Hand-over note after the visit to the housewares chain

The chain wants a stovetop espresso maker for small households, the kind in which steam pressure drives water up through ground coffee. It plans on 100,000 a year. The pot is a middle-priced product: cost matters, but it goes from the hob to the table and has to look good there.

**Use**
- One filling makes three small cups of at least 30 ml each.
- It works on gas, electric and glass-ceramic hobs that give up to 1.5 kW. Induction is not asked for. It must stand on a small gas ring with a 70 mm opening between the prongs.
- It comes apart by hand, without tools, and is washed by hand.
- It pours with the lid shut and no finger on it. Opened, the lid stays open by itself.
- The handle is held bare-handed. It must survive 100 N upward or toward the pot, and 60 N sideways, at the grip.

**Limits**
- It is at most 165 mm long from spout to handle, for a shallow shelf, and at most 500 g empty.
- Brewing may reach 2 bar without any steam being let off. If the coffee clogs, the pressure must relieve itself before 3.5 bar.
- Everything that touches the drink meets the European food-contact rules.

**Spares**
The chain's service counters stock a sealing ring (63.5 mm outside, 50 mm bore, 3 mm thick) and a filter disc (57 mm across) for three-cup pots. The new pot must take both. They also stock a coffee funnel with a 60 mm rim, and would like that to fit too.

**Maker**
The maker is a cookware foundry with its own machine shop. It will pay for dies at this volume. It has no welding or brazing, and it wants nothing adjusted by hand on the line.

The designer's answer:

## From three cups to water, coffee and pressure

Three cups need 90 ml. Some water stays under the funnel's tube and some in the grounds, so I fill with 150 ml. About 15 g of coffee at 0.3 g/ml needs a 50 cm³ basket.

Brewing reaches 2 bar and relief must come before 3.5 bar. I aim the safety valve at 2.65 bar, fully open at 3, and size the boiler for 6 bar, twice that. As a clamped disc, its 4 mm floor then sees about 0.75 × 0.6 × (37.3/4)² = 39 MPa, against a yield of some 85 MPa for as-cast A356; a proof test at 6 bar must confirm it.

At 3 bar the joint carries 0.3 MPa × π/4 × 59.1² = 820 N.

## Choices that shape the pot

| Question | Chosen | Alternative | Why it loses |
|---|---|---|---|
| Metal | Aluminium castings | Stainless castings | Nearly three times the mass; 500 g is out of reach |
| Upper vessel | One casting with spout and riser | Drawn sheet | Spout and riser would need welding |
| Plan | Ten flats | Round; eight flats | Round slips in a wet hand; eight flats raise facet bending at 6 bar from 24 to 38 MPa |
| Joint | M62 × 2 thread | Bayonet | Its short ramp takes up little ring wear; the thread has more than 1 mm in hand |
| Grip | Hangs down beside the pot | Straight, 100 mm | 61 + 55 + 100 = 216 mm long |
| Funnel rim | 55 mm | Stock 60 mm | 60.3 mm recess + two 1.9 mm lands = 64.1 mm, wider than the 63.5 mm ring |

The base is 81.8 mm across flats, with about 79 mm flat on the hob, so it bridges the 70 mm opening. The body narrows to a waist, where the stock ring fits.

## One ring for two leaks

The funnel's rim lies flush in a recess in the boiler's mouth. One flat ring therefore presses on the funnel and on the boiler's 1.9 mm land, and stops steam both outward and round the funnel. Above the ring, the filter's flange lies in its own recess in the collector.

Screwed tight, the 3 mm ring is squeezed to 2.5 mm (17%) and the skirt stays about 1.1 mm clear of the boiler's shoulder. The ring sits in a 63.6 mm groove behind the thread, whose crests are near 59.8 mm, so ring and filter stay in the collector when the pot is opened.

## Getting water up and keeping coffee there

The funnel's tube ends 7 mm above the boiler floor. Water climbs it, passes the sieve and the coffee, then the filter.

If the coffee clogs, the filter may see 3 bar. As a clamped disc it would reach 0.75 × 0.3 × (22.8/0.8)² = 183 MPa even without holes, above the roughly 145 MPa yield of half-hard 3003. Six studs under the collector's floor therefore catch it after 0.2 mm.

The riser has a closed top and two side outlets, which turn the jet sideways. The collector holds about 184 ml below them, more than the whole filling, so coffee cannot drain back.

## A valve that needs no setting

A 3 mm ball sits on a 2.2 mm seat (3.8 mm²). The spring, 11 mm free, is held at 6.2 mm by a machined shoulder: 4.8 mm × 0.21 N/mm = 1.0 N, or 2.65 bar. An adjusting screw would need a person to set it. At 0.6 mm lift the pressure is 3 bar and the opening 2.8 mm², an estimated 2 kW of steam.

The valve sits 51 mm above the base, where a pad brings the 3 mm wall to 5.2 mm under the valve's hexagon, for its thread. At 48 mm its inlet would be only about 2 mm above the filled level, so slight overfilling would cover it and a clogged pot would spit scalding water. At 51 mm it is about 5 mm above. A raised line on the wall opposite the valve, 43.4 mm above the base, marks 150 ml before the funnel goes in.

## Lid and handle on one pin

A 2 mm pin lies in the plane of the rim. It grips in the collector's lug and the handle's root, and runs free in the lid's ears. The lid's centre of gravity lies above the pin, so the lid stays shut even at 90° of tilt. Opened, it passes upright and rests on the handle at 107°.

The handle's root is drilled through the lug while its shoulder is clamped against the lug's end, so the joint starts without play. A 100 N upward pull 27 mm from the pin, held by shoulder contact about 4.7 mm above it, puts nearly 600 N on the pin. Such a pin shears at about 1.1 kN.

## Pieces and how they are made

| Piece | Material | Process | What it asks of the shape |
|---|---|---|---|
| Boiler | Aluminium A356 | Gravity die cast round a sand core, turned, valve hole milled and tapped, polished | The core allows a room wider than the neck and forms the filling line; stock on turned faces |
| Collector | Aluminium, EN AC-44300 to EN 601 | Pressure die cast, turned, outlets sawn, lug drilled, polished | Opens upward; 2 mm walls; slide for the lug's pocket |
| Lid | As collector | Pressure die cast, ears drilled in line, polished | No undercut |
| Handle | Phenolic | Injection moulded, drilled in the lug | Parted on its middle plane, with draft |
| Knob | Phenolic | Compression moulded over its insert | Taper serves as draft |
| Funnel | Aluminium 3003-H14, 0.8 mm | Deep-drawn in eight stages from annealed sheet | Generous bends |
| Sieve | Same sheet | Perforated and blanked | 0.9 mm holes, 1.6 mm webs |
| Filter plate | Same sheet | Perforated, blanked, dished | Holes only in the flat |
| Gasket | Food silicone | Compression moulded | Plain section |
| Valve body | Brass C260 | Turned from hexagon bar, lip crimped | Thin lip, ductile metal |
| Valve spring | Stainless 304 | Coiled | Clear of solid at full lift |

The usual die-casting grade, A380, carries too much copper and zinc for drink, so the alloy specified for collector and lid is EN AC-44300. At 100,000 a year the maker will pay for dies.

**Bought:** 3 mm stainless ball, M2 washer as valve cap, 6.5 × 1 silicone O-ring, 2 × 18 coiled spring pin, M3 × 8 screw, M3 brass insert.

## Order of assembly

1. Put the ball in the valve body and tap it once to coin the seat. Add spring and cap, crimp, and check that it opens at 2.3 to 2.9 bar.
2. Screw the valve with its O-ring into the boiler.
3. Lay the sieve in the funnel and roll the bead over it.
4. Screw the knob to the lid.
5. Clamp the handle to the lug and drill it. Set the lid over the lug and press in the pin.
6. Lay the filter in the collector and press in the gasket.
7. Drop in the funnel and screw the top on.

## Verdict against the brief

| Target | Result |
|---|---|
| Three cups of 30 ml | To be tested: 150 − 30 under the tube − about 20 in the grounds = about 100 ml |
| 70 mm gas ring | Met: about 79 mm flat |
| Hobs up to 1.5 kW | To be tested: valve estimated at 2 kW |
| Apart and washed by hand | To be tested: about two and a half turns, no tool; also whether fingers can prise out the ring to wash behind it |
| Lid shut when pouring, stays open | Met: closed to 90° of tilt; rests at 107° |
| Bare-handed grip | To be tested |
| Handle loads | To be tested: sideways about 24 MPa in the root, 32 if applied low on the grip, against some 45 for phenolic. Upward, the pin bears on the root with 580/(2 × 6.05) = 48 MPa, against some 150 in compression; the stress beside its hole, and that from a push toward the pot, must be worked out before release |
| 165 mm long | Met: 61 + 86.6 = 148 mm |
| 500 g | To be tested: estimate 400 g |
| No relief at 2 bar, relief before 3.5 | Set by design: opens at 2.3 to 2.9 bar, fully open by 3.3; to be tested with steam |
| Food contact | To be tested; alloys chosen for it |
| Stock ring and filter | Ring met. Filter to be tested: 57 mm fits the 57.4 mm recess, but the disc must be dished at least 1.6 mm to clear the studs |
| Stock 60 mm funnel | Missed: the pot needs its own. Question to the chain: will its counters stock the 55 mm funnel too? |
| No welding, no adjusting | Met |
| Middle price | Not costed: castings, polishing and dies must be priced first |

Weak spots:
- Water about 5 mm over the filled level still covers the valve's inlet, and a clogged pot would then spit scalding water. This stays open: the valve needs a hood that turns the jet away from the hand, which isn't in the model yet.
- A fifth of the filling stays under the tube.
- A 0.4 mm error in spring length shifts the valve by 0.2 bar.
- The lug's roof over the handle's root is only 0.9 to 1.2 mm thick, to leave enough phenolic round the pin.
- A replacement handle must be drilled in its own pot.

design.py (build123d, millimetres) builds the pieces and their assembly, and ends with product, the parts list, where each made piece names the folder of its shop programs. Its other words: bodies: what moves as one, the first standing still; joins: how the copies of a body hold; joints: a tree, each at 0 in the pose drawn; after: joints that move first; holds_by: the pair that keeps a setting, or hand, or load; lifts_off: kept on by its weight, or free to be pulled out; stops: copies that meet at the end of a range; springs: their two ends; order: each copy with the way it comes from, and how far; show: about six seconds of the product at work; set: formed after fitting; comes_out: pulls right out; yearly: how many are made in a year; spec: the ratings, loads, sizes and flows of such a product.

FILE: design.py
"""Stovetop espresso maker, 3 cups: ten-sided polished aluminium, with black handle and knob."""
from math import cos, pi, radians, sin, sqrt, tan

from build123d import *


SIDES, DRAFT = 10, 2
FLAT = cos(pi / SIDES)  # radius to a facet over radius to a corner
EDGE_R, CORNER_R, BREAK = 1.5, 0.6, 0.2
TURNED_CONE = 4  # width of the cones that cut the facets' corners above and below the waist

# Screw joint between boiler and collector
THREAD_D, PITCH, THREAD_PLAY, THREAD_LEAD = 62, 2, 0.3, 0.8  # M62 x 2; the play comes off the neck's crests and flanks
GASKET_D, GASKET_BORE, GASKET_T, SQUEEZE = 63.5, 50, 3, 0.5  # 3-cup gasket

# Boiler: origin in the middle of its base, the valve's facet toward +x
BASE_R, WAIST_R, BASE_EDGE_R = 43, 33.3, 1  # radii to the corners
SHOULDER_R, SHOULDER_Z, SHOULDER_ANGLE = 30.8, 60.7, 58
BOILER_H, BOILER_WALL, BOILER_FLOOR, ROOM_R = 71, 3, 4, 3
NECK_Z, NECK_BORE, REBATE_D, RELIEF_D, RELIEF_W = 68, 52.6, 55.3, 59, 3
CORED_D, CORED_Z = 54.2, 60.5  # under its bore the neck is cored wider, so that it casts sound
SPIGOT_D, SPIGOT_H = 59.1, 1  # the sealing rim stands plain above the thread and inside its root
VALVE_Z, BOILER_TURN = 51, 24  # the boiler's turn is where its thread comes tight
VALVE_PAD_D, VALVE_PAD_X, VALVE_PAD_DRAFT, SPOT_D, SPOT_DEPTH = 10, 27.55, 30, 11, 0.5
FILL_Z, FILL_X, FILL_W = 43.4, 30.5, 1  # the filling line, 0.8 mm proud of the wall: 150 ml without the funnel

# Collector: origin in the middle of the skirt's lower edge, the spout toward -x
SKIRT_D = 66.5
SKIRT_H, SKIRT_CHAMFER, COLLECTOR_H = 13, 0.3, 75
PILOT_D, PILOT_H = 62.6, 2.5  # centres the skirt on the neck before the threads meet
LOW_R, RIM_R, RIM_BAND = 35.5, 44.8, 1.2  # radii to the corners; the upright band under the lid
WALL, FLOOR_T, FLOOR_R, DOME_R, DOME_RISE = 2, 2.2, 1.5, 26, 3
SEAT_Z, GROOVE_D, GROOVE_W, FILTER_SEAT_D = 12, 63.6, 3.2, 57.4  # takes the 3-cup gasket and filter
RISER_H, RISER_FOOT_D, RISER_TOP_D, RISER_BLEND_R = 68, 14, 10.5, 2.5
OUTLET_Z, OUTLET_H, OUTLET_POST = 62, 3, 4
STUDS, STUD_RING_R, STUD_D, STUD_DRAFT, STUD_GAP = 6, 11, 3.5, 10, 0.2  # they back the filter plate under pressure
SPOUT_X, SPOUT_HALF, SPOUT_TAPER, SPOUT_LEAN, SPOUT_WALL, THROAT_X, LIP_X, LIP_DROP = 42, 10, 16, 17, 1.5, 54, 61, 3.5
SPOUT = [(39, 0), (39, 33), (THROAT_X, 7.5, 6), (LIP_X, 5), (LIP_X, LIP_DROP), (THROAT_X, 0)]  # reach, drop below the rim, radius
CHANNEL = [(37.5, 0), (37.5, 28), (53, 6.2, 4.5), (LIP_X + 1, 3), (LIP_X + 1, 0)]

# Hinge: the pin lies in the plane of the rim
PIN_X, PIN_D, PIN_L, PIN_WALL = 51, 2, 18, 0.25  # coiled spring pin ISO 8751
PIN_FREE_D = 2.3  # the pin grips in both of the lug's cheeks and in the handle, and is free in the ears
LUG_W, LUG_NOSE_X, LUG_POINT, LUG_END_X, LUG_UP = 10.4, 44.6, 1.2, 55, 5.2
LUG_DOWN, POCKET_W, POCKET_DOWN, POCKET_R, POCKET_LEAD = 15, 6.6, 13, 1.2, 0.9
POCKET_X, POCKET_UP = 46.4, 4.3  # the root's end and top lie two pin diameters or more from the pin's axis
EAR_R, FORK_W, FORK_POINT_X, FORK_UP, FORK_SWEEP, FORK_LEAN = 4.5, 17, 33.5, 5.3, 39, 15
SLOT_X, SLOT_LEAN, SLOT_DRAFT, SLOT_PLAY, LID_OPEN = 42.4, 14, 3, 0.45, 107  # the fork stops on the handle

# Lid: origin in the middle of its seat
LID_R, LID_EDGE, LID_RISE, KNOB_SEAT_Z = 45, 1.5, 9.7, 10.1
TAB_POINT_X, TAB_POINT_H, TAB_TIP_H, TAB_LEAN, NOTCH_X, NOTCH_R = 32.5, 4.8, 1.3, 10, 51.5, 6
LID_WALL, LID_LAND, BOSS_T, SCREW_HOLE_D = 1.8, 3, 2.6, 3.4

# Knob: origin in the middle of its foot
KNOB_SIDES, KNOB_FOOT_R, KNOB_TOP_R, KNOB_TIP_R, KNOB_H, KNOB_CROWN, KNOB_TURN = 8, 4.8, 8.4, 0.5, 15.2, 2.8, -6
INSERT_D, INSERT_L, INSERT_DEPTH = 4.5, 8, 7
SCREW_D, SCREW_PITCH, SCREW_L, SCREW_HEAD_D, SCREW_HEAD_H = 3, 0.5, 8, 5.6, 2.4  # ISO 7045 M3

# Handle: origin on the pin's axis
HANDLE_TOP = 5.1
HANDLE_T, HANDLE_EDGE_R, ROOT_PLAY, ROOT_R, SEAT_DRAFT = 9.6, 3, 0.1, 1, 0.5
GRIP = [(21, HANDLE_TOP, 12), (37, -17, 12), (21, -63, 5), (8, -60, 3.5), (10, -51, 3.5), (15.5, -51, 2),
        (22.5, -23, 8), (14, -LUG_DOWN, 6)]  # x, z, corner radius

# Funnel, sieve and filter plate: origin in the top of the rim
SHEET, HOLE_D, HOLE_PITCH = 0.8, 0.9, 2.5
FUNNEL_D, FUNNEL_L, CUP_D, CUP_H, CONE_H, TUBE_TOP_D, TUBE_END_D = 55, 60, 52, 27, 8, 12, 10  # holds 50 cm3
RIM_BEND_R, CUP_BEND_R, TUBE_BEND_R, BEAD_R, BEAD_DEPTH = 0.6, 2.6, 4, 1, 0.6
SIEVE_D, SIEVE_DEPTH, SIEVE_RINGS = 50, 25.2, 9
FILTER_D, DISH_D, DISH_DEPTH, DISH_ANGLE, DISH_R, FILTER_RINGS = 57, 48.6, 1.8, 50, 1.6, 7  # 3-cup filter

# Safety valve: origin under the hexagon, z outward
HEX_AF, HEX_H, HEX_CHAMFER, NOSE_D, NOSE_H = 9, 3, 0.7, 7.6, 1
VALVE_H, VALVE_LIP, LIP_EDGE_R, LIP_BORE = 5, 0.5, 0.4, 4.2
SHANK_D, SHANK_PITCH, SHANK_L, SHANK_CHAMFER, SHANK_PLAY = 7, 0.75, 5.2, 0.6, 0.05  # M7 x 0.75
SHANK_RELIEF_D, SHANK_RELIEF_W = 6, 1.2
ORING_BORE, ORING_CORD, GLAND_D, GLAND_DEPTH = 6.5, 1, 8.5, 0.78  # the O-ring lies in the boiler's wall, under the hexagon
BALL_D, SEAT_D, VALVE_SEAT_Z, CHAMBER_D, DRILL_POINT = 3, 2.2, -3.8, 3.8, 140
CAP_D, CAP_BORE, CAP_T, CAP_SEAT_D = 5, 2.2, 0.3, 5.1  # washer ISO 7089 M2; the steam leaves by its bore
WIRE_D, SPRING_D, SPRING_COILS, SPRING_FREE, LIFT = 0.25, 3.1, 7, 11, 0.6  # 1 N: opens at 2.65 bar, fully at 3

SKIRT_Z = BOILER_H + GASKET_T - SQUEEZE - SEAT_Z
RIM_Z = SKIRT_Z + COLLECTOR_H
STUD_Z = SEAT_Z + SHEET - DISH_DEPTH + STUD_GAP
NECK_D = THREAD_D - THREAD_PLAY
BOILER_SLOPE = (BASE_R - WAIST_R) / SHOULDER_Z
COLLECTOR_SLOPE = (RIM_R - LOW_R) / (COLLECTOR_H - SKIRT_H)
VALVE_FACE = Plane(((BASE_R - BOILER_SLOPE * VALVE_Z) * FLAT, 0, VALVE_Z), x_dir=(0, 1, 0), z_dir=(1, 0, BOILER_SLOPE * FLAT))
VALVE_WALL = (VALVE_FACE.origin.X - VALVE_PAD_X) / VALVE_FACE.z_dir.X
BALL_Z = VALVE_SEAT_Z + sqrt(BALL_D ** 2 - SEAT_D ** 2) / 2
SPRING_Z = BALL_Z + sqrt(BALL_D ** 2 - (SPRING_D - 2 * WIRE_D) ** 2) / 2
CAP_Z = VALVE_H - VALVE_LIP - CAP_T
SPRING_L = CAP_Z - SPRING_Z
UP = (Align.CENTER, Align.CENTER, Align.MIN)


def slope(angle):
    return tan(radians(angle))


def outline(points):
    """A face through (x, y) or (x, y, corner radius)."""
    clockwise = sum(a[0] * b[1] - a[1] * b[0] for a, b in zip(points, points[1:] + points[:1])) < 0
    with BuildSketch() as sketch:
        Polygon(*[p[:2] for p in (points[::-1] if clockwise else points)], align=None)
        for x, y, r in (p for p in points if len(p) > 2):
            fillet(vertices().sort_by_distance((x, y, 0))[0], r)
    return sketch.sketch


def turned(points):
    """A solid of revolution about z through (r, z) or (r, z, corner radius)."""
    with BuildPart() as body:
        with BuildSketch(Plane.XZ):
            add(outline(points))
        revolve()
    return body.part


def beside(points, gap):
    """The line that runs gap to the right of the given one: the other skin of a wall."""
    ways = [(Vector(b[:2]) - Vector(a[:2])).normalized() for a, b in zip(points, points[1:])]
    line = []
    for p, a, b in zip(points, ways[:1] + ways, ways + ways[-1:]):
        q = Vector(p[:2]) + Vector(a.Y + b.Y, -a.X - b.X) * (gap / (1 + a.dot(b)))
        line.append((q.X, q.Y, *[r + (gap if a.cross(b).Z > 0 else -gap) for r in p[2:]]))
    return line


def faceted(z0, r0, z1, r1, edge_r=EDGE_R, turn=0):
    """A ten-sided taper with softened edges."""
    with BuildPart() as body:
        for z, r in ((z0, r0), (z1, r1)):
            with BuildSketch(Plane.XY.offset(z)):
                RegularPolygon(r, SIDES, rotation=turn)
        loft(ruled=True)
        fillet(edges().group_by(Axis.Z)[1], edge_r)
    return body.part


def both_sides(half):
    """A plan that is symmetric about x, from its +y half."""
    return outline(half + [(x, -y) for x, y in reversed(half) if y])


def perforations(rings):
    """Hole centres, evenly spread on concentric rings."""
    return [(0, 0)] + [(k * HOLE_PITCH * cos(pi * i / (3 * k)), k * HOLE_PITCH * sin(pi * i / (3 * k)))
                       for k in range(1, rings + 1) for i in range(6 * k)]


def boiler_body():
    """The faceted outside, up to the shoulder."""
    with BuildPart() as body:
        add(faceted(0, BASE_R, SHOULDER_Z, WAIST_R, turn=180 / SIDES))
        fillet(edges().group_by(Axis.Z)[0], BASE_EDGE_R)
    return body.part


def boiler_room():
    """The water space, with the pad that the valve screws into and the filling line opposite."""
    foot_r = BASE_R - BOILER_WALL / FLAT
    with BuildPart() as room:
        add(faceted(BOILER_FLOOR, foot_r - BOILER_SLOPE * BOILER_FLOOR, NECK_Z, foot_r - BOILER_SLOPE * NECK_Z, 2 * ROOM_R, 180 / SIDES))
        fillet(edges().group_by(Axis.Z)[0], ROOM_R)
        add(turned([(0, 0), (BASE_R, 0), (BASE_R, CORED_Z - (BASE_R - CORED_D / 2) * slope(SHOULDER_ANGLE)), (CORED_D / 2, CORED_Z),
                    (CORED_D / 2, NECK_Z - 1), (NECK_BORE / 2, NECK_Z), (0, BOILER_H)]), mode=Mode.INTERSECT)
        with BuildSketch(Plane.YZ.shift_origin((0, 0, VALVE_FACE.offset(-VALVE_WALL).origin.Z)).offset(VALVE_PAD_X)):
            Circle(VALVE_PAD_D / 2)
        extrude(amount=VALVE_WALL, taper=-VALVE_PAD_DRAFT, mode=Mode.SUBTRACT)
        root = FILL_W / 2 + BOILER_WALL * slope(VALVE_PAD_DRAFT)
        with BuildSketch(Plane.XZ):
            add(outline([(-FILL_X, FILL_Z - FILL_W / 2), (-FILL_X, FILL_Z + FILL_W / 2),
                         (-FILL_X - BOILER_WALL, FILL_Z + root), (-FILL_X - BOILER_WALL, FILL_Z - root)]))
        extrude(amount=BASE_R, both=True, mode=Mode.SUBTRACT)  # the line runs out into the neighbouring facets
    return room.part


BOILER_SHOULDER = (SHOULDER_R + TURNED_CONE, SHOULDER_Z - TURNED_CONE * slope(SHOULDER_ANGLE))
NECK_OUTSIDE = [(SPIGOT_D / 2 - BREAK, BOILER_H), (SPIGOT_D / 2, BOILER_H - BREAK), (SPIGOT_D / 2, BOILER_H - SPIGOT_H),
                (NECK_D / 2, BOILER_H - SPIGOT_H - THREAD_LEAD), (NECK_D / 2, SHOULDER_Z + RELIEF_W),
                (RELIEF_D / 2, SHOULDER_Z + RELIEF_W), (RELIEF_D / 2, SHOULDER_Z)]
NECK_INSIDE = [(REBATE_D / 2 + BREAK, BOILER_H), (REBATE_D / 2, BOILER_H - BREAK), (REBATE_D / 2, BOILER_H - SHEET),
               (NECK_BORE / 2 + BREAK, BOILER_H - SHEET), (NECK_BORE / 2, BOILER_H - SHEET - BREAK)]


def make_boiler():
    with BuildPart() as boiler:
        add(boiler_body())
        add(turned([(SHOULDER_R, SHOULDER_Z), BOILER_SHOULDER, (BOILER_SHOULDER[0], SHOULDER_Z)]), mode=Mode.SUBTRACT)
        add(turned([(0, BOILER_H), *NECK_OUTSIDE, (0, SHOULDER_Z)]))
        add(boiler_room(), mode=Mode.SUBTRACT)
        add(turned([(0, BOILER_H), *NECK_INSIDE, (NECK_BORE / 2, NECK_Z), (0, NECK_Z)]), mode=Mode.SUBTRACT)
        with Locations(VALVE_FACE):
            Cylinder(SHANK_D / 2, 2 * (VALVE_WALL + 1), mode=Mode.SUBTRACT)
            Cylinder(SPOT_D / 2, 2 * SPOT_DEPTH, mode=Mode.SUBTRACT)
            Cylinder(GLAND_D / 2, 2 * (SPOT_DEPTH + GLAND_DEPTH), mode=Mode.SUBTRACT)
    return boiler.part


def spout(side_view, inset):
    """A wedge between the spout's two flanks, each moved in by inset."""
    with BuildPart() as wedge:
        with BuildSketch(Plane.XZ):
            add(outline([(-x, COLLECTOR_H - drop, *r) for x, drop, *r in side_view]))
        extrude(amount=2 * SPOUT_HALF, both=True)
        for side in (1, -1):
            flank = Plane((-SPOUT_X, side * SPOUT_HALF, COLLECTOR_H), z_dir=(-slope(SPOUT_TAPER), side, -slope(SPOUT_LEAN)))
            split(bisect_by=flank.offset(-inset), keep=Keep.BOTTOM)
        if inset:
            floor_edges = edges().filter_by(lambda e: abs(e.tangent_at().X) > 0.5 and e.center().Z < COLLECTOR_H - 1)
            fillet(floor_edges, CORNER_R)
    return wedge.part


RISER_BORE = [(DOME_R, SEAT_Z + SHEET), (RISER_FOOT_D / 2 - WALL, SEAT_Z + SHEET + DOME_RISE, RISER_BLEND_R + WALL),
              (RISER_TOP_D / 2 - WALL, RISER_H - WALL, CORNER_R), (0, RISER_H - WALL)]


def collector_room():
    """The coffee space round the riser, with the spout's channel."""
    floor_z = SEAT_Z + SHEET + FLOOR_T
    with BuildPart() as room:
        add(faceted(floor_z, LOW_R + COLLECTOR_SLOPE * (floor_z - SKIRT_H) - WALL / FLAT, COLLECTOR_H, RIM_R - WALL / FLAT, 2 * FLOOR_R))
        fillet(edges().group_by(Axis.Z)[0], FLOOR_R)
        add(turned([(0, floor_z), (DOME_R, floor_z), (RISER_FOOT_D / 2, floor_z + DOME_RISE, RISER_BLEND_R),
                    (RISER_TOP_D / 2, RISER_H, FLOOR_R), (0, RISER_H)]), mode=Mode.SUBTRACT)
        add(spout(CHANNEL, SPOUT_WALL))
    return room.part


def studs(stock=0):
    """The filter plate's props under the domed floor."""
    with BuildPart() as props:
        with BuildSketch(Plane.XY.offset(STUD_Z - stock)):
            with PolarLocations(STUD_RING_R, STUDS):
                Circle(STUD_D / 2 - stock * slope(STUD_DRAFT))
        extrude(amount=stock + DISH_DEPTH + DOME_RISE, taper=-STUD_DRAFT)
    return props.part


def pocket(play=0, up=POCKET_UP):
    """The lug's pocket, its mouth chamfered up to the roof, or with play the handle's root; about the pin's axis."""
    roof = Plane((LUG_END_X - PIN_X + 1, 0, up), z_dir=(-slope(DRAFT), 0, 1))
    with BuildPart() as block:
        with BuildSketch(Plane.YZ.offset(roof.origin.X)):
            with Locations((0, (up - POCKET_DOWN) / 2)):
                RectangleRounded(POCKET_W - 2 * play, up + POCKET_DOWN - 2 * play, POCKET_R - play)
        extrude(amount=LUG_END_X + 2 - LUG_NOSE_X, dir=(-1, 0, 0), taper=DRAFT)
        split(bisect_by=Plane((POCKET_X - PIN_X + 2 * play, 0, 0), z_dir=(1, 0, -COLLECTOR_SLOPE)))
        fillet(faces().sort_by(Axis.X)[0].edges(), CORNER_R)
        if not play:
            split(bisect_by=Plane.YZ.offset(LUG_END_X - PIN_X - POCKET_LEAD), keep=Keep.BOTTOM)
            extrude(faces().sort_by(Axis.X)[-1], POCKET_LEAD, taper=-45)
            split(bisect_by=roof, keep=Keep.BOTTOM)
    return block.part


def collector_body():
    """The faceted outside above the skirt, with spout and lug."""
    with BuildPart() as body:
        add(faceted(SKIRT_H, LOW_R, COLLECTOR_H - RIM_BAND, RIM_R))
        extrude(faces().sort_by(Axis.Z)[-1], RIM_BAND)
        add(spout(SPOUT, 0))
        with BuildSketch(Plane.XY.offset(COLLECTOR_H)):
            add(both_sides([(LOW_R, LUG_W / 2), (LUG_END_X + 1, LUG_W / 2)]))
        extrude(amount=LUG_DOWN, dir=(0, 0, -1), taper=DRAFT)
        fillet(edges(Select.NEW).filter_by(lambda e: e.center().Z < COLLECTOR_H - 1), CORNER_R)
        with BuildSketch(Plane.XY.offset(COLLECTOR_H)):
            add(both_sides([(LUG_NOSE_X, 0), (LUG_NOSE_X + LUG_POINT, LUG_W / 2), (LUG_END_X + 1, LUG_W / 2)]))
        extrude(amount=LUG_UP, taper=DRAFT)
        fillet(edges().group_by(Axis.Z)[-1], CORNER_R)
        split(bisect_by=Plane.YZ.offset(LUG_END_X), keep=Keep.BOTTOM)  # the flat seat of the handle's shoulder
    return body.part


SKIRT_OUTSIDE = [(SKIRT_D / 2 - SKIRT_CHAMFER, 0), (SKIRT_D / 2, SKIRT_CHAMFER), (SKIRT_D / 2, SKIRT_H),
                 (SKIRT_D / 2 + TURNED_CONE, SKIRT_H + TURNED_CONE)]
SKIRT_INSIDE = [(PILOT_D / 2 + SKIRT_CHAMFER, 0), (PILOT_D / 2, SKIRT_CHAMFER), (PILOT_D / 2, PILOT_H), (THREAD_D / 2, PILOT_H),
                (THREAD_D / 2, SEAT_Z - GROOVE_W), (GROOVE_D / 2, SEAT_Z - GROOVE_W), (GROOVE_D / 2, SEAT_Z),
                (FILTER_SEAT_D / 2, SEAT_Z), (FILTER_SEAT_D / 2, SEAT_Z + SHEET)]


def make_collector():
    with BuildPart() as collector:
        add(collector_body())
        add(turned([*SKIRT_OUTSIDE[2:], (SKIRT_OUTSIDE[3][0], SKIRT_H)]), mode=Mode.SUBTRACT)
        add(turned([(0, 0), *SKIRT_OUTSIDE[:3], (0, SKIRT_H)]))
        add(collector_room(), mode=Mode.SUBTRACT)
        add(turned([(0, 0), *SKIRT_INSIDE, *RISER_BORE]), mode=Mode.SUBTRACT)
        add(studs())
        with Locations([(0, side * (OUTLET_POST + RISER_TOP_D) / 2, OUTLET_Z) for side in (1, -1)]):
            Box(RISER_FOOT_D, RISER_TOP_D, OUTLET_H, align=UP, mode=Mode.SUBTRACT)
        with Locations((PIN_X, 0, COLLECTOR_H)):
            add(pocket(), mode=Mode.SUBTRACT)
            Cylinder(PIN_D / 2, PIN_L, rotation=(90, 0, 0), mode=Mode.SUBTRACT)
    return collector.part


def lid_hollows():
    """The slot between the ears, the underside and the screw's hole."""
    inner_h, boss_z = LID_EDGE + LID_RISE - LID_WALL, KNOB_SEAT_Z - BOSS_T
    with BuildPart() as hollows:
        for z in (-EAR_R - 1, FORK_UP + 1):
            x, y = SLOT_X + z * slope(SLOT_LEAN), LUG_W / 2 + SLOT_PLAY - z * slope(SLOT_DRAFT)
            with BuildSketch(Plane.XY.offset(z)):
                add(both_sides([(x, 0), (x + LUG_POINT * y / (LUG_W / 2), y), (PIN_X + 3 * EAR_R - z, y)]))
        loft(ruled=True)
        for z in (0, boss_z):
            with BuildSketch(Plane.XY.offset(z)):
                RegularPolygon((LID_R - LID_LAND) * (1 - z / inner_h), SIDES)
        loft(ruled=True)
        with Locations((0, 0, boss_z)):
            Cone(SCREW_HOLE_D / 2 + BOSS_T * slope(2 * DRAFT), SCREW_HOLE_D / 2, BOSS_T, align=UP)
    return hollows.part


def fork_plan(width):
    """The fork's pointed plan, drafted both ways from the rim."""
    with BuildPart() as block:
        for z in (-EAR_R - 1, 0, FORK_UP + 1):
            x, y = FORK_POINT_X + abs(z) * slope(FORK_LEAN), width / 2 - abs(z) * slope(DRAFT)
            with BuildSketch(Plane.XY.offset(z)):
                add(both_sides([(x, 0), (x + y * slope(FORK_SWEEP), y), (PIN_X + 2 * EAR_R, y)]))
        loft(ruled=True)
    return block.part

def lid_blank():
    """The lid before its ears are drilled."""
    with BuildPart() as fork:
        with BuildSketch(Plane.XZ):
            add(outline([(FORK_POINT_X, 0), (PIN_X, 0), (PIN_X, EAR_R - BREAK), (SLOT_X, FORK_UP, 3 * EAR_R), (FORK_POINT_X, FORK_UP)]))
        extrude(amount=PIN_L, both=True)
        add(fork_plan(FORK_W), mode=Mode.INTERSECT)
        fillet(edges().filter_by(lambda e: e.center().Z > 1 and e.center().X < PIN_X - 1 and abs(e.tangent_at().Y) < 0.99), CORNER_R)
    with BuildPart() as ears:
        with Locations((PIN_X, 0, 0)):
            Cylinder(EAR_R, 2 * PIN_L, rotation=(90, 0, 0))
        add(fork_plan(PIN_L), mode=Mode.INTERSECT)
    with BuildPart() as tab:
        tip_half = SPOUT_HALF - (THROAT_X - SPOUT_X) * slope(SPOUT_TAPER)
        extrude(both_sides([(-TAB_POINT_X, 0), (-SPOUT_X, SPOUT_HALF), (-THROAT_X, tip_half)]), TAB_POINT_H, taper=TAB_LEAN)
        split(bisect_by=Plane((-THROAT_X, 0, TAB_TIP_H), z_dir=(TAB_TIP_H - TAB_POINT_H, 0, THROAT_X - TAB_POINT_X)), keep=Keep.BOTTOM)
        fillet(edges().filter_by(lambda e: e.center().Z > 1 and e.center().X > 1 - THROAT_X), CORNER_R)
        with Locations((-NOTCH_X - NOTCH_R, 0)):
            Cone(NOTCH_R, NOTCH_R + TAB_POINT_H * slope(DRAFT), TAB_POINT_H, align=UP, mode=Mode.SUBTRACT)
    with BuildPart() as lid:
        for z, r in ((0, LID_R), (LID_EDGE, LID_R - LID_EDGE * slope(DRAFT)), (KNOB_SEAT_Z, LID_R * (1 - (KNOB_SEAT_Z - LID_EDGE) / LID_RISE))):
            with BuildSketch(Plane.XY.offset(z)):
                RegularPolygon(r, SIDES)
        loft(ruled=True)
        fillet(edges().group_by(Axis.Z)[2], CORNER_R)
        add([fork.part, ears.part, tab.part])
        add(lid_hollows(), mode=Mode.SUBTRACT)
    return lid.part


def make_lid():
    with BuildPart() as lid:
        add(lid_blank())
        with Locations((PIN_X, 0, 0)):
            Cylinder(PIN_FREE_D / 2, 2 * PIN_L, rotation=(90, 0, 0), mode=Mode.SUBTRACT)
    return lid.part


def handle_blank():
    """The handle as moulded, before its root is drilled."""
    seat = Plane((LUG_END_X - PIN_X, 0, 0), z_dir=(1, slope(SEAT_DRAFT), 0))
    with BuildPart() as handle:
        with BuildSketch(Plane.XZ):
            add(outline([(0, HANDLE_TOP), *GRIP, (0, -LUG_DOWN)]))
        extrude(amount=HANDLE_T / 2, taper=DRAFT)
        fillet(edges().group_by(Axis.Y)[0].sort_by(Axis.X)[1:], HANDLE_EDGE_R)
        split(bisect_by=seat)
        add(pocket(ROOT_PLAY, POCKET_UP - POCKET_R).split(Plane.XZ).split(Plane.YZ))
        fillet(edges(Select.NEW).filter_by(lambda e: e.center().Y < -ROOT_PLAY), ROOT_R)
        add(pocket(ROOT_PLAY).split(Plane.XZ))  # the fillet runs out below the root's top
        mirror(about=Plane.XZ)
    return handle.part


def make_handle():
    with BuildPart() as handle:
        add(handle_blank())
        Cylinder(PIN_D / 2, HANDLE_T, rotation=(90, 0, 0), mode=Mode.SUBTRACT)
    return handle.part


def make_knob():
    with BuildPart() as knob:
        for z, r in ((0, KNOB_FOOT_R), (KNOB_H, KNOB_TOP_R), (KNOB_H + KNOB_CROWN, KNOB_TIP_R)):
            with BuildSketch(Plane.XY.offset(z)):
                RegularPolygon(r, KNOB_SIDES)
        loft(ruled=True)
        fillet(edges().filter_by_position(Axis.Z, 1, KNOB_H + 0.1), CORNER_R)
        Cylinder(INSERT_D / 2, INSERT_L, align=UP, mode=Mode.SUBTRACT)
    return knob.part


def make_insert():
    with BuildPart() as insert:
        Cylinder(INSERT_D / 2, INSERT_L, align=UP)  # knurled and grooved to key into the knob, drawn plain
        Cylinder(SCREW_D / 2, INSERT_DEPTH, align=UP, mode=Mode.SUBTRACT)
    return insert.part


def make_screw():
    with BuildPart() as screw:
        add(turned([(0, -SCREW_L), (SCREW_D / 2, -SCREW_L), (SCREW_D / 2, 0), (SCREW_HEAD_D / 2, 0),
                    (SCREW_HEAD_D / 2, SCREW_HEAD_H, 1.3), (0, SCREW_HEAD_H)]))
        with BuildSketch(Plane.XY.offset(SCREW_HEAD_H)):
            Rectangle(SCREW_D, 0.7)
            Rectangle(0.7, SCREW_D)
        extrude(amount=-1.5, mode=Mode.SUBTRACT)  # cross recess H1
    return screw.part


def make_pin():
    with BuildPart() as pin:
        Cylinder(PIN_D / 2, PIN_L, align=UP)
        chamfer(edges().filter_by(GeomType.CIRCLE), PIN_WALL / 2)
        Cylinder(PIN_D / 2 - PIN_WALL, PIN_L, align=UP, mode=Mode.SUBTRACT)  # its coils are drawn as one tube, as fitted
    return pin.part


FUNNEL_SKIN = [(FUNNEL_D / 2, -SHEET), (CUP_D / 2, -SHEET, RIM_BEND_R), (CUP_D / 2, -CUP_H, CUP_BEND_R),
               (TUBE_TOP_D / 2, -CUP_H - CONE_H, TUBE_BEND_R), (TUBE_END_D / 2, -FUNNEL_L)]


def funnel_blank():
    """The funnel as drawn, before its bead is rolled."""
    return turned(FUNNEL_SKIN + beside(FUNNEL_SKIN, SHEET)[::-1])


def make_funnel():
    bead_r = CUP_D / 2 + BEAD_R - BEAD_DEPTH
    bead_z = -SIEVE_DEPTH + sqrt((BEAD_R + SHEET) ** 2 - (bead_r - SIEVE_D / 2) ** 2)
    with BuildPart() as funnel:
        add(funnel_blank())
        with BuildSketch(Plane.XZ):
            with Locations((bead_r, bead_z)):
                Circle(BEAD_R + SHEET)
            Rectangle(CUP_D - SHEET, 2 * FUNNEL_L, mode=Mode.INTERSECT)
        revolve()
        with Locations((0, 0, bead_z)):
            Torus(bead_r, BEAD_R, mode=Mode.SUBTRACT)
    return funnel.part


def make_sieve():
    with BuildPart() as sieve:
        with BuildSketch():
            Circle(SIEVE_D / 2)
            with Locations(perforations(SIEVE_RINGS)):
                Circle(HOLE_D / 2, mode=Mode.SUBTRACT)
        extrude(amount=-SHEET)
    return sieve.part


FILTER_SKIN = [(FILTER_D / 2, -SHEET), (DISH_D / 2, -SHEET, DISH_R),
               (DISH_D / 2 - DISH_DEPTH / slope(DISH_ANGLE), -SHEET - DISH_DEPTH, DISH_R + SHEET), (0, -SHEET - DISH_DEPTH)]


def make_filter_plate():
    with BuildPart() as plate:
        add(turned(FILTER_SKIN + beside(FILTER_SKIN, SHEET)[::-1]))
        with BuildSketch():
            with Locations(perforations(FILTER_RINGS)):
                Circle(HOLE_D / 2)
        extrude(amount=-2 * DISH_DEPTH, mode=Mode.SUBTRACT)
    return plate.part


def ring(outer_d, inner_d, height):
    with BuildPart() as body:
        with BuildSketch():
            Circle(outer_d / 2)
            Circle(inner_d / 2, mode=Mode.SUBTRACT)
        extrude(amount=height)
    return body.part


def make_gasket():
    return ring(GASKET_D, GASKET_BORE, GASKET_T)


def make_valve_o_ring():
    with BuildPart() as o_ring:
        Torus((ORING_BORE + ORING_CORD) / 2, ORING_CORD / 2)
    return o_ring.part


def make_valve_ball():
    with BuildPart() as ball:
        Sphere(BALL_D / 2)
    return ball.part


def make_valve_cap():
    return ring(CAP_D, CAP_BORE, CAP_T)


def make_valve_spring():
    return ring(SPRING_D, SPRING_D - 2 * WIRE_D, SPRING_L)


LIP_R = CAP_SEAT_D / 2 + VALVE_LIP
SHANK_R = (SHANK_D - SHANK_PLAY) / 2
SHANK = [(SHANK_R - SHANK_CHAMFER, -SHANK_L), (SHANK_R, SHANK_CHAMFER - SHANK_L), (SHANK_R, -SHANK_RELIEF_W),
         (SHANK_RELIEF_D / 2, -SHANK_RELIEF_W), (SHANK_RELIEF_D / 2, 0)]
NOSE = [(LIP_R, VALVE_H - VALVE_LIP), (NOSE_D / 2, HEX_H + NOSE_H), (NOSE_D / 2, HEX_H), ((HEX_AF - VALVE_LIP) / 2, HEX_H),
        (HEX_AF / 2 + 1, HEX_H - HEX_CHAMFER)]
CRIMPED_LIP = [(CAP_SEAT_D / 2, CAP_Z + CAP_T), (LIP_BORE / 2, CAP_Z + CAP_T), (LIP_BORE / 2, VALVE_H), (LIP_R, VALVE_H, LIP_EDGE_R)]
CHAMBER = [(CAP_SEAT_D / 2, CAP_Z), (CHAMBER_D / 2, CAP_Z), (CHAMBER_D / 2, VALVE_SEAT_Z + (CHAMBER_D - SEAT_D) / 2 / slope(DRILL_POINT / 2)),
           (SEAT_D / 2, VALVE_SEAT_Z), (SEAT_D / 2, -SHANK_L)]


def make_valve_body(lip=CRIMPED_LIP):
    """The ball seats in the shank; the cap lies on a shoulder, which sets the spring's length."""
    with BuildPart() as body:
        with BuildSketch():
            RegularPolygon(HEX_AF / 2, 6, major_radius=False)
        extrude(amount=2 * VALVE_H, both=True)
        add(turned([*SHANK, (HEX_AF / 2 + 1, 0), *NOSE[::-1], *lip[::-1], *CHAMBER]), mode=Mode.INTERSECT)
    return body.part


VALVE = Rot(0, 0, BOILER_TURN) * VALVE_FACE.offset(-SPOT_DEPTH).location
TOP = Rot(0, 0, 90)  # the spout faces the front
KNOB = Pos(0, 0, RIM_Z + KNOB_SEAT_Z) * Rot(0, 0, KNOB_TURN)

if __name__ == "__main__":
    assembly = Compound(children=[
        Rot(0, 0, BOILER_TURN) * make_boiler(),  # Boiler-1
        VALVE * Pos(0, 0, -GLAND_DEPTH / 2) * make_valve_o_ring(),  # Valve O-ring-1
        VALVE * make_valve_body(),  # Valve body-1
        VALVE * Pos(0, 0, BALL_Z) * make_valve_ball(),  # Valve ball-1
        VALVE * Pos(0, 0, SPRING_Z) * make_valve_spring(),  # Valve spring-1
        VALVE * Pos(0, 0, CAP_Z) * make_valve_cap(),  # Valve cap-1
        Pos(0, 0, BOILER_H) * make_funnel(),  # Funnel-1
        Pos(0, 0, BOILER_H - SIEVE_DEPTH) * make_sieve(),  # Sieve-1
        TOP * Pos(0, 0, SKIRT_Z) * make_collector(),  # Collector-1
        Pos(0, 0, SKIRT_Z + SEAT_Z + SHEET) * make_filter_plate(),  # Filter plate-1
        Pos(0, 0, SKIRT_Z + SEAT_Z - GASKET_T) * make_gasket(),  # Gasket-1
        TOP * Pos(PIN_X, 0, RIM_Z) * make_handle(),  # Handle-1
        TOP * Pos(PIN_X, PIN_L / 2, RIM_Z) * Rot(90, 0, 0) * make_pin(),  # Hinge pin-1
        TOP * Pos(0, 0, RIM_Z) * make_lid(),  # Lid-1
        KNOB * make_knob(),  # Knob-1
        KNOB * make_insert(),  # Knob insert-1
        KNOB * Pos(0, 0, -BOSS_T) * Rot(180, 0, 0) * make_screw(),  # Knob screw-1
    ])


def on_valve(z):
    return (VALVE * Pos(0, 0, z)).position


VALVE_AXIS = on_valve(1) - on_valve(0)
UNSCREWED = 4.5 * 360  # the thread lets go after about two and a half turns, and the top is then lifted clear
POLISHED = "polished aluminium"
DIE_ALLOY = "EN AC-44300 AlSi12 to EN 601"

product = {
    "name": "Stovetop espresso maker (moka pot), 3 cups",
    "yearly": 100000,
    "pieces": {
        "Boiler": {"folder": "boiler", "material": "aluminium A356", "finish": POLISHED, "threads": [
            {"male": True, "d": THREAD_D, "pitch": PITCH, "from": [0, 0, BOILER_H - SPIGOT_H], "to": [0, 0, SHOULDER_Z + RELIEF_W]},
            {"male": False, "d": SHANK_D, "pitch": SHANK_PITCH, "from": VALVE_FACE.offset(-SPOT_DEPTH - GLAND_DEPTH).origin,
             "to": VALVE_FACE.offset(-VALVE_WALL).origin}]},
        "Collector": {"folder": "collector", "material": "aluminium A380", "alloy": DIE_ALLOY, "finish": POLISHED, "threads": [
            {"male": False, "d": THREAD_D, "pitch": PITCH, "from": [0, 0, PILOT_H], "to": [0, 0, SEAT_Z - GROOVE_W]}]},
        "Lid": {"folder": "lid", "material": "aluminium A380", "alloy": DIE_ALLOY, "finish": POLISHED},
        "Handle": {"folder": "handle", "material": "bakelite", "finish": "black plastic"},
        "Knob": {"folder": "knob", "material": "bakelite", "finish": "black plastic"},
        # Funnel: drawn from annealed sheet, and half hard only once it is drawn
        "Funnel": {"folder": "funnel", "material": "aluminium 3003-H14", "finish": "aluminium", "set": True},
        "Sieve": {"folder": "sieve", "material": "aluminium 3003-H14", "finish": "aluminium"},
        "Filter plate": {"folder": "filter_plate", "material": "aluminium 3003-H14", "finish": "aluminium"},
        "Gasket": {"folder": "gasket", "material": "silicone", "finish": "white rubber"},  # food grade, 60 Shore A, post-cured
        "Valve body": {"folder": "valve_body", "material": "brass C260", "finish": "brass", "set": True, "threads": [
            {"male": True, "d": SHANK_D, "pitch": SHANK_PITCH, "from": [0, 0, -SHANK_RELIEF_W], "to": [0, 0, -SHANK_L]}]},
        "Valve spring": {"folder": "valve_spring", "material": "stainless steel 304", "finish": "stainless steel"},
        "Valve ball": {"bought": f"BALL {BALL_D}", "material": "stainless steel 316", "finish": "stainless steel"},  # ground, grade G28
        "Valve cap": {"bought": "ISO7089 M2", "material": "stainless steel 304", "finish": "stainless steel"},
        "Valve O-ring": {"bought": f"ORING {ORING_BORE}x{ORING_CORD}, food-grade silicone", "material": "silicone", "finish": "red rubber"},
        "Hinge pin": {"bought": f"coiled spring pin ISO 8751 {PIN_D} x {PIN_L}, light duty", "material": "stainless spring steel 301",
                      "finish": "stainless steel"},
        "Knob screw": {"bought": f"ISO7045 M{SCREW_D}x{SCREW_L}", "material": "stainless steel 304", "finish": "stainless steel"},
        "Knob insert": {"bought": f"knurled blind mould-in insert M{SCREW_D} x {INSERT_L}",
                        "material": "brass C360", "finish": "brass", "threads": [
            {"male": False, "d": SCREW_D, "pitch": SCREW_PITCH, "from": [0, 0, 0], "to": [0, 0, INSERT_DEPTH]}]},
    },
    "bodies": {
        "boiler": ["Boiler-1", "Valve O-ring-1", "Valve body-1", "Valve spring-1", "Valve cap-1"],
        "basket": ["Funnel-1", "Sieve-1"],
        "top": ["Collector-1", "Filter plate-1", "Gasket-1", "Handle-1", "Hinge pin-1"],
        "lid": ["Lid-1", "Knob-1", "Knob insert-1", "Knob screw-1"],
        "ball": ["Valve ball-1"],
    },
    "joins": [
        ["Hinge pin-1", "Collector-1", "press"],
        ["Hinge pin-1", "Handle-1", "press"],
        ["Valve body-1", "Valve cap-1", "stake"],
        ["Knob-1", "Knob insert-1", "overmould"],
        ["Gasket-1", "Collector-1", "snap"],  # prised out for cleaning, which frees the filter plate
        ["Sieve-1", "Funnel-1", "crimp"],
    ],
    "joints": [
        {"name": "unscrew", "type": "screw", "on": "boiler", "moves": "top", "at": [0, 0, BOILER_H], "axis": [0, 0, 1], "pitch": PITCH,
         "range": [0, UNSCREWED], "comes_out": True, "holds_by": ["Gasket-1", "Boiler-1"]},
        {"name": "basket", "type": "slide", "on": "boiler", "moves": "basket", "at": [0, 0, BOILER_H], "axis": [0, 0, 1],
         "range": [0, FUNNEL_L], "after": {"unscrew": UNSCREWED}, "comes_out": True, "lifts_off": True},
        {"name": "lid", "type": "hinge", "on": "top", "moves": "lid", "at": [0, PIN_X, RIM_Z], "axis": [-1, 0, 0],
         "range": [0, LID_OPEN], "holds_by": "hand"},
        {"name": "valve", "type": "slide", "on": "boiler", "moves": "ball", "at": on_valve(BALL_Z), "axis": VALVE_AXIS,
         "range": [0, LIFT], "holds_by": "load"},
    ],
    "stops": [
        {"joint": "basket", "at": 0, "between": ["Funnel-1", "Boiler-1"]},
        {"joint": "lid", "at": 0, "between": ["Lid-1", "Collector-1"]},
        {"joint": "lid", "at": LID_OPEN, "between": ["Lid-1", "Handle-1"]},
        {"joint": "valve", "at": 0, "between": ["Valve ball-1", "Valve body-1"]},
    ],
    "springs": [{"copy": "Valve spring-1", "from": ["ball", on_valve(SPRING_Z)], "to": ["boiler", on_valve(CAP_Z)]}],
    "order": [
        {"put": ["Boiler-1"]},
        {"group": "valve", "steps": [
            {"put": ["Valve body-1"]},
            {"put": ["Valve ball-1"], "from": VALVE_AXIS, "travel": 15},  # tapped once, which coins its seat
            {"put": ["Valve spring-1"], "from": VALVE_AXIS, "travel": 15},
            {"put": ["Valve cap-1"], "from": VALVE_AXIS, "travel": 10},
            {"put": ["Valve O-ring-1"], "from": -VALVE_AXIS, "travel": 10}]},
        {"put": ["@valve"], "from": VALVE_AXIS, "travel": 15},  # crimped, tested to open at 2.3 to 2.9 bar, screwed in to 1 N m
        {"group": "funnel", "steps": [{"put": ["Funnel-1"]}, {"put": ["Sieve-1"], "from": [0, 0, 1], "travel": 30}]},
        {"put": ["@funnel"], "from": [0, 0, 1], "travel": 70},
        {"group": "top", "steps": [
            {"put": ["Collector-1"]},
            {"put": ["Handle-1"], "from": [0, 1, 0], "travel": 20},  # clamped against the lug's end and drilled through its hole
            {"group": "lid", "steps": [
                {"put": ["Lid-1"]},
                # The knob is moulded over its insert, not pushed onto it
                {"group": "knob", "steps": [{"put": ["Knob insert-1"]}, {"put": ["Knob-1"], "from": [0, 0, 1], "travel": 15}]},
                {"put": ["@knob"], "from": [0, 0, 1], "travel": 15},
                {"put": ["Knob screw-1"], "from": [0, 0, -1], "travel": 20}]},
            {"put": ["@lid"], "from": [0, 0, 1], "travel": 25},
            {"put": ["Hinge pin-1"], "from": [1, 0, 0], "travel": 25},
            {"put": ["Filter plate-1"], "from": [0, 0, -1], "travel": 20},
            {"put": ["Gasket-1"], "from": [0, 0, -1], "travel": 20}]},
        {"put": ["@top"], "from": [0, 0, 1], "travel": 25},  # screwed on by hand
    ],
    "spec": {
        "loads": [{"in": "Boiler-1", "bar": 6},  # twice the pressure at which the valve is fully open
                  *[{"on": "Handle-1", "newtons": newtons, "way": way, "at": [0, PIN_X + 27, RIM_Z - 25]}
                    for newtons, way in ((100, [0, 0, 1]), (100, [0, -1, 0]), (60, [1, 0, 0]))]],
        "flows": [
            {"of": "water", "bar": 2, "in": [0, 0, BOILER_H - FUNNEL_L + 2],
             "out": [OUTLET_POST, 0, SKIRT_Z + OUTLET_Z + OUTLET_H / 2], "bore": HOLE_D},
            {"of": "steam", "bar": 3, "in": on_valve(0.5 - SHANK_L), "out": on_valve(CAP_Z - 0.6),
             "open": {"valve": LIFT}, "shut": {"valve": 0}}],
    },
    "show": [
        {"move": {"unscrew": 900}, "seconds": 1.5},
        {"move": {"unscrew": 0}, "seconds": 1.5},
        {"move": {"lid": LID_OPEN}, "seconds": 1.2},
        {"move": {"valve": LIFT}, "seconds": 0.4},
        {"move": {"valve": 0}, "seconds": 0.4},
        {"move": {"lid": 0}, "seconds": 1.2},
    ],
}
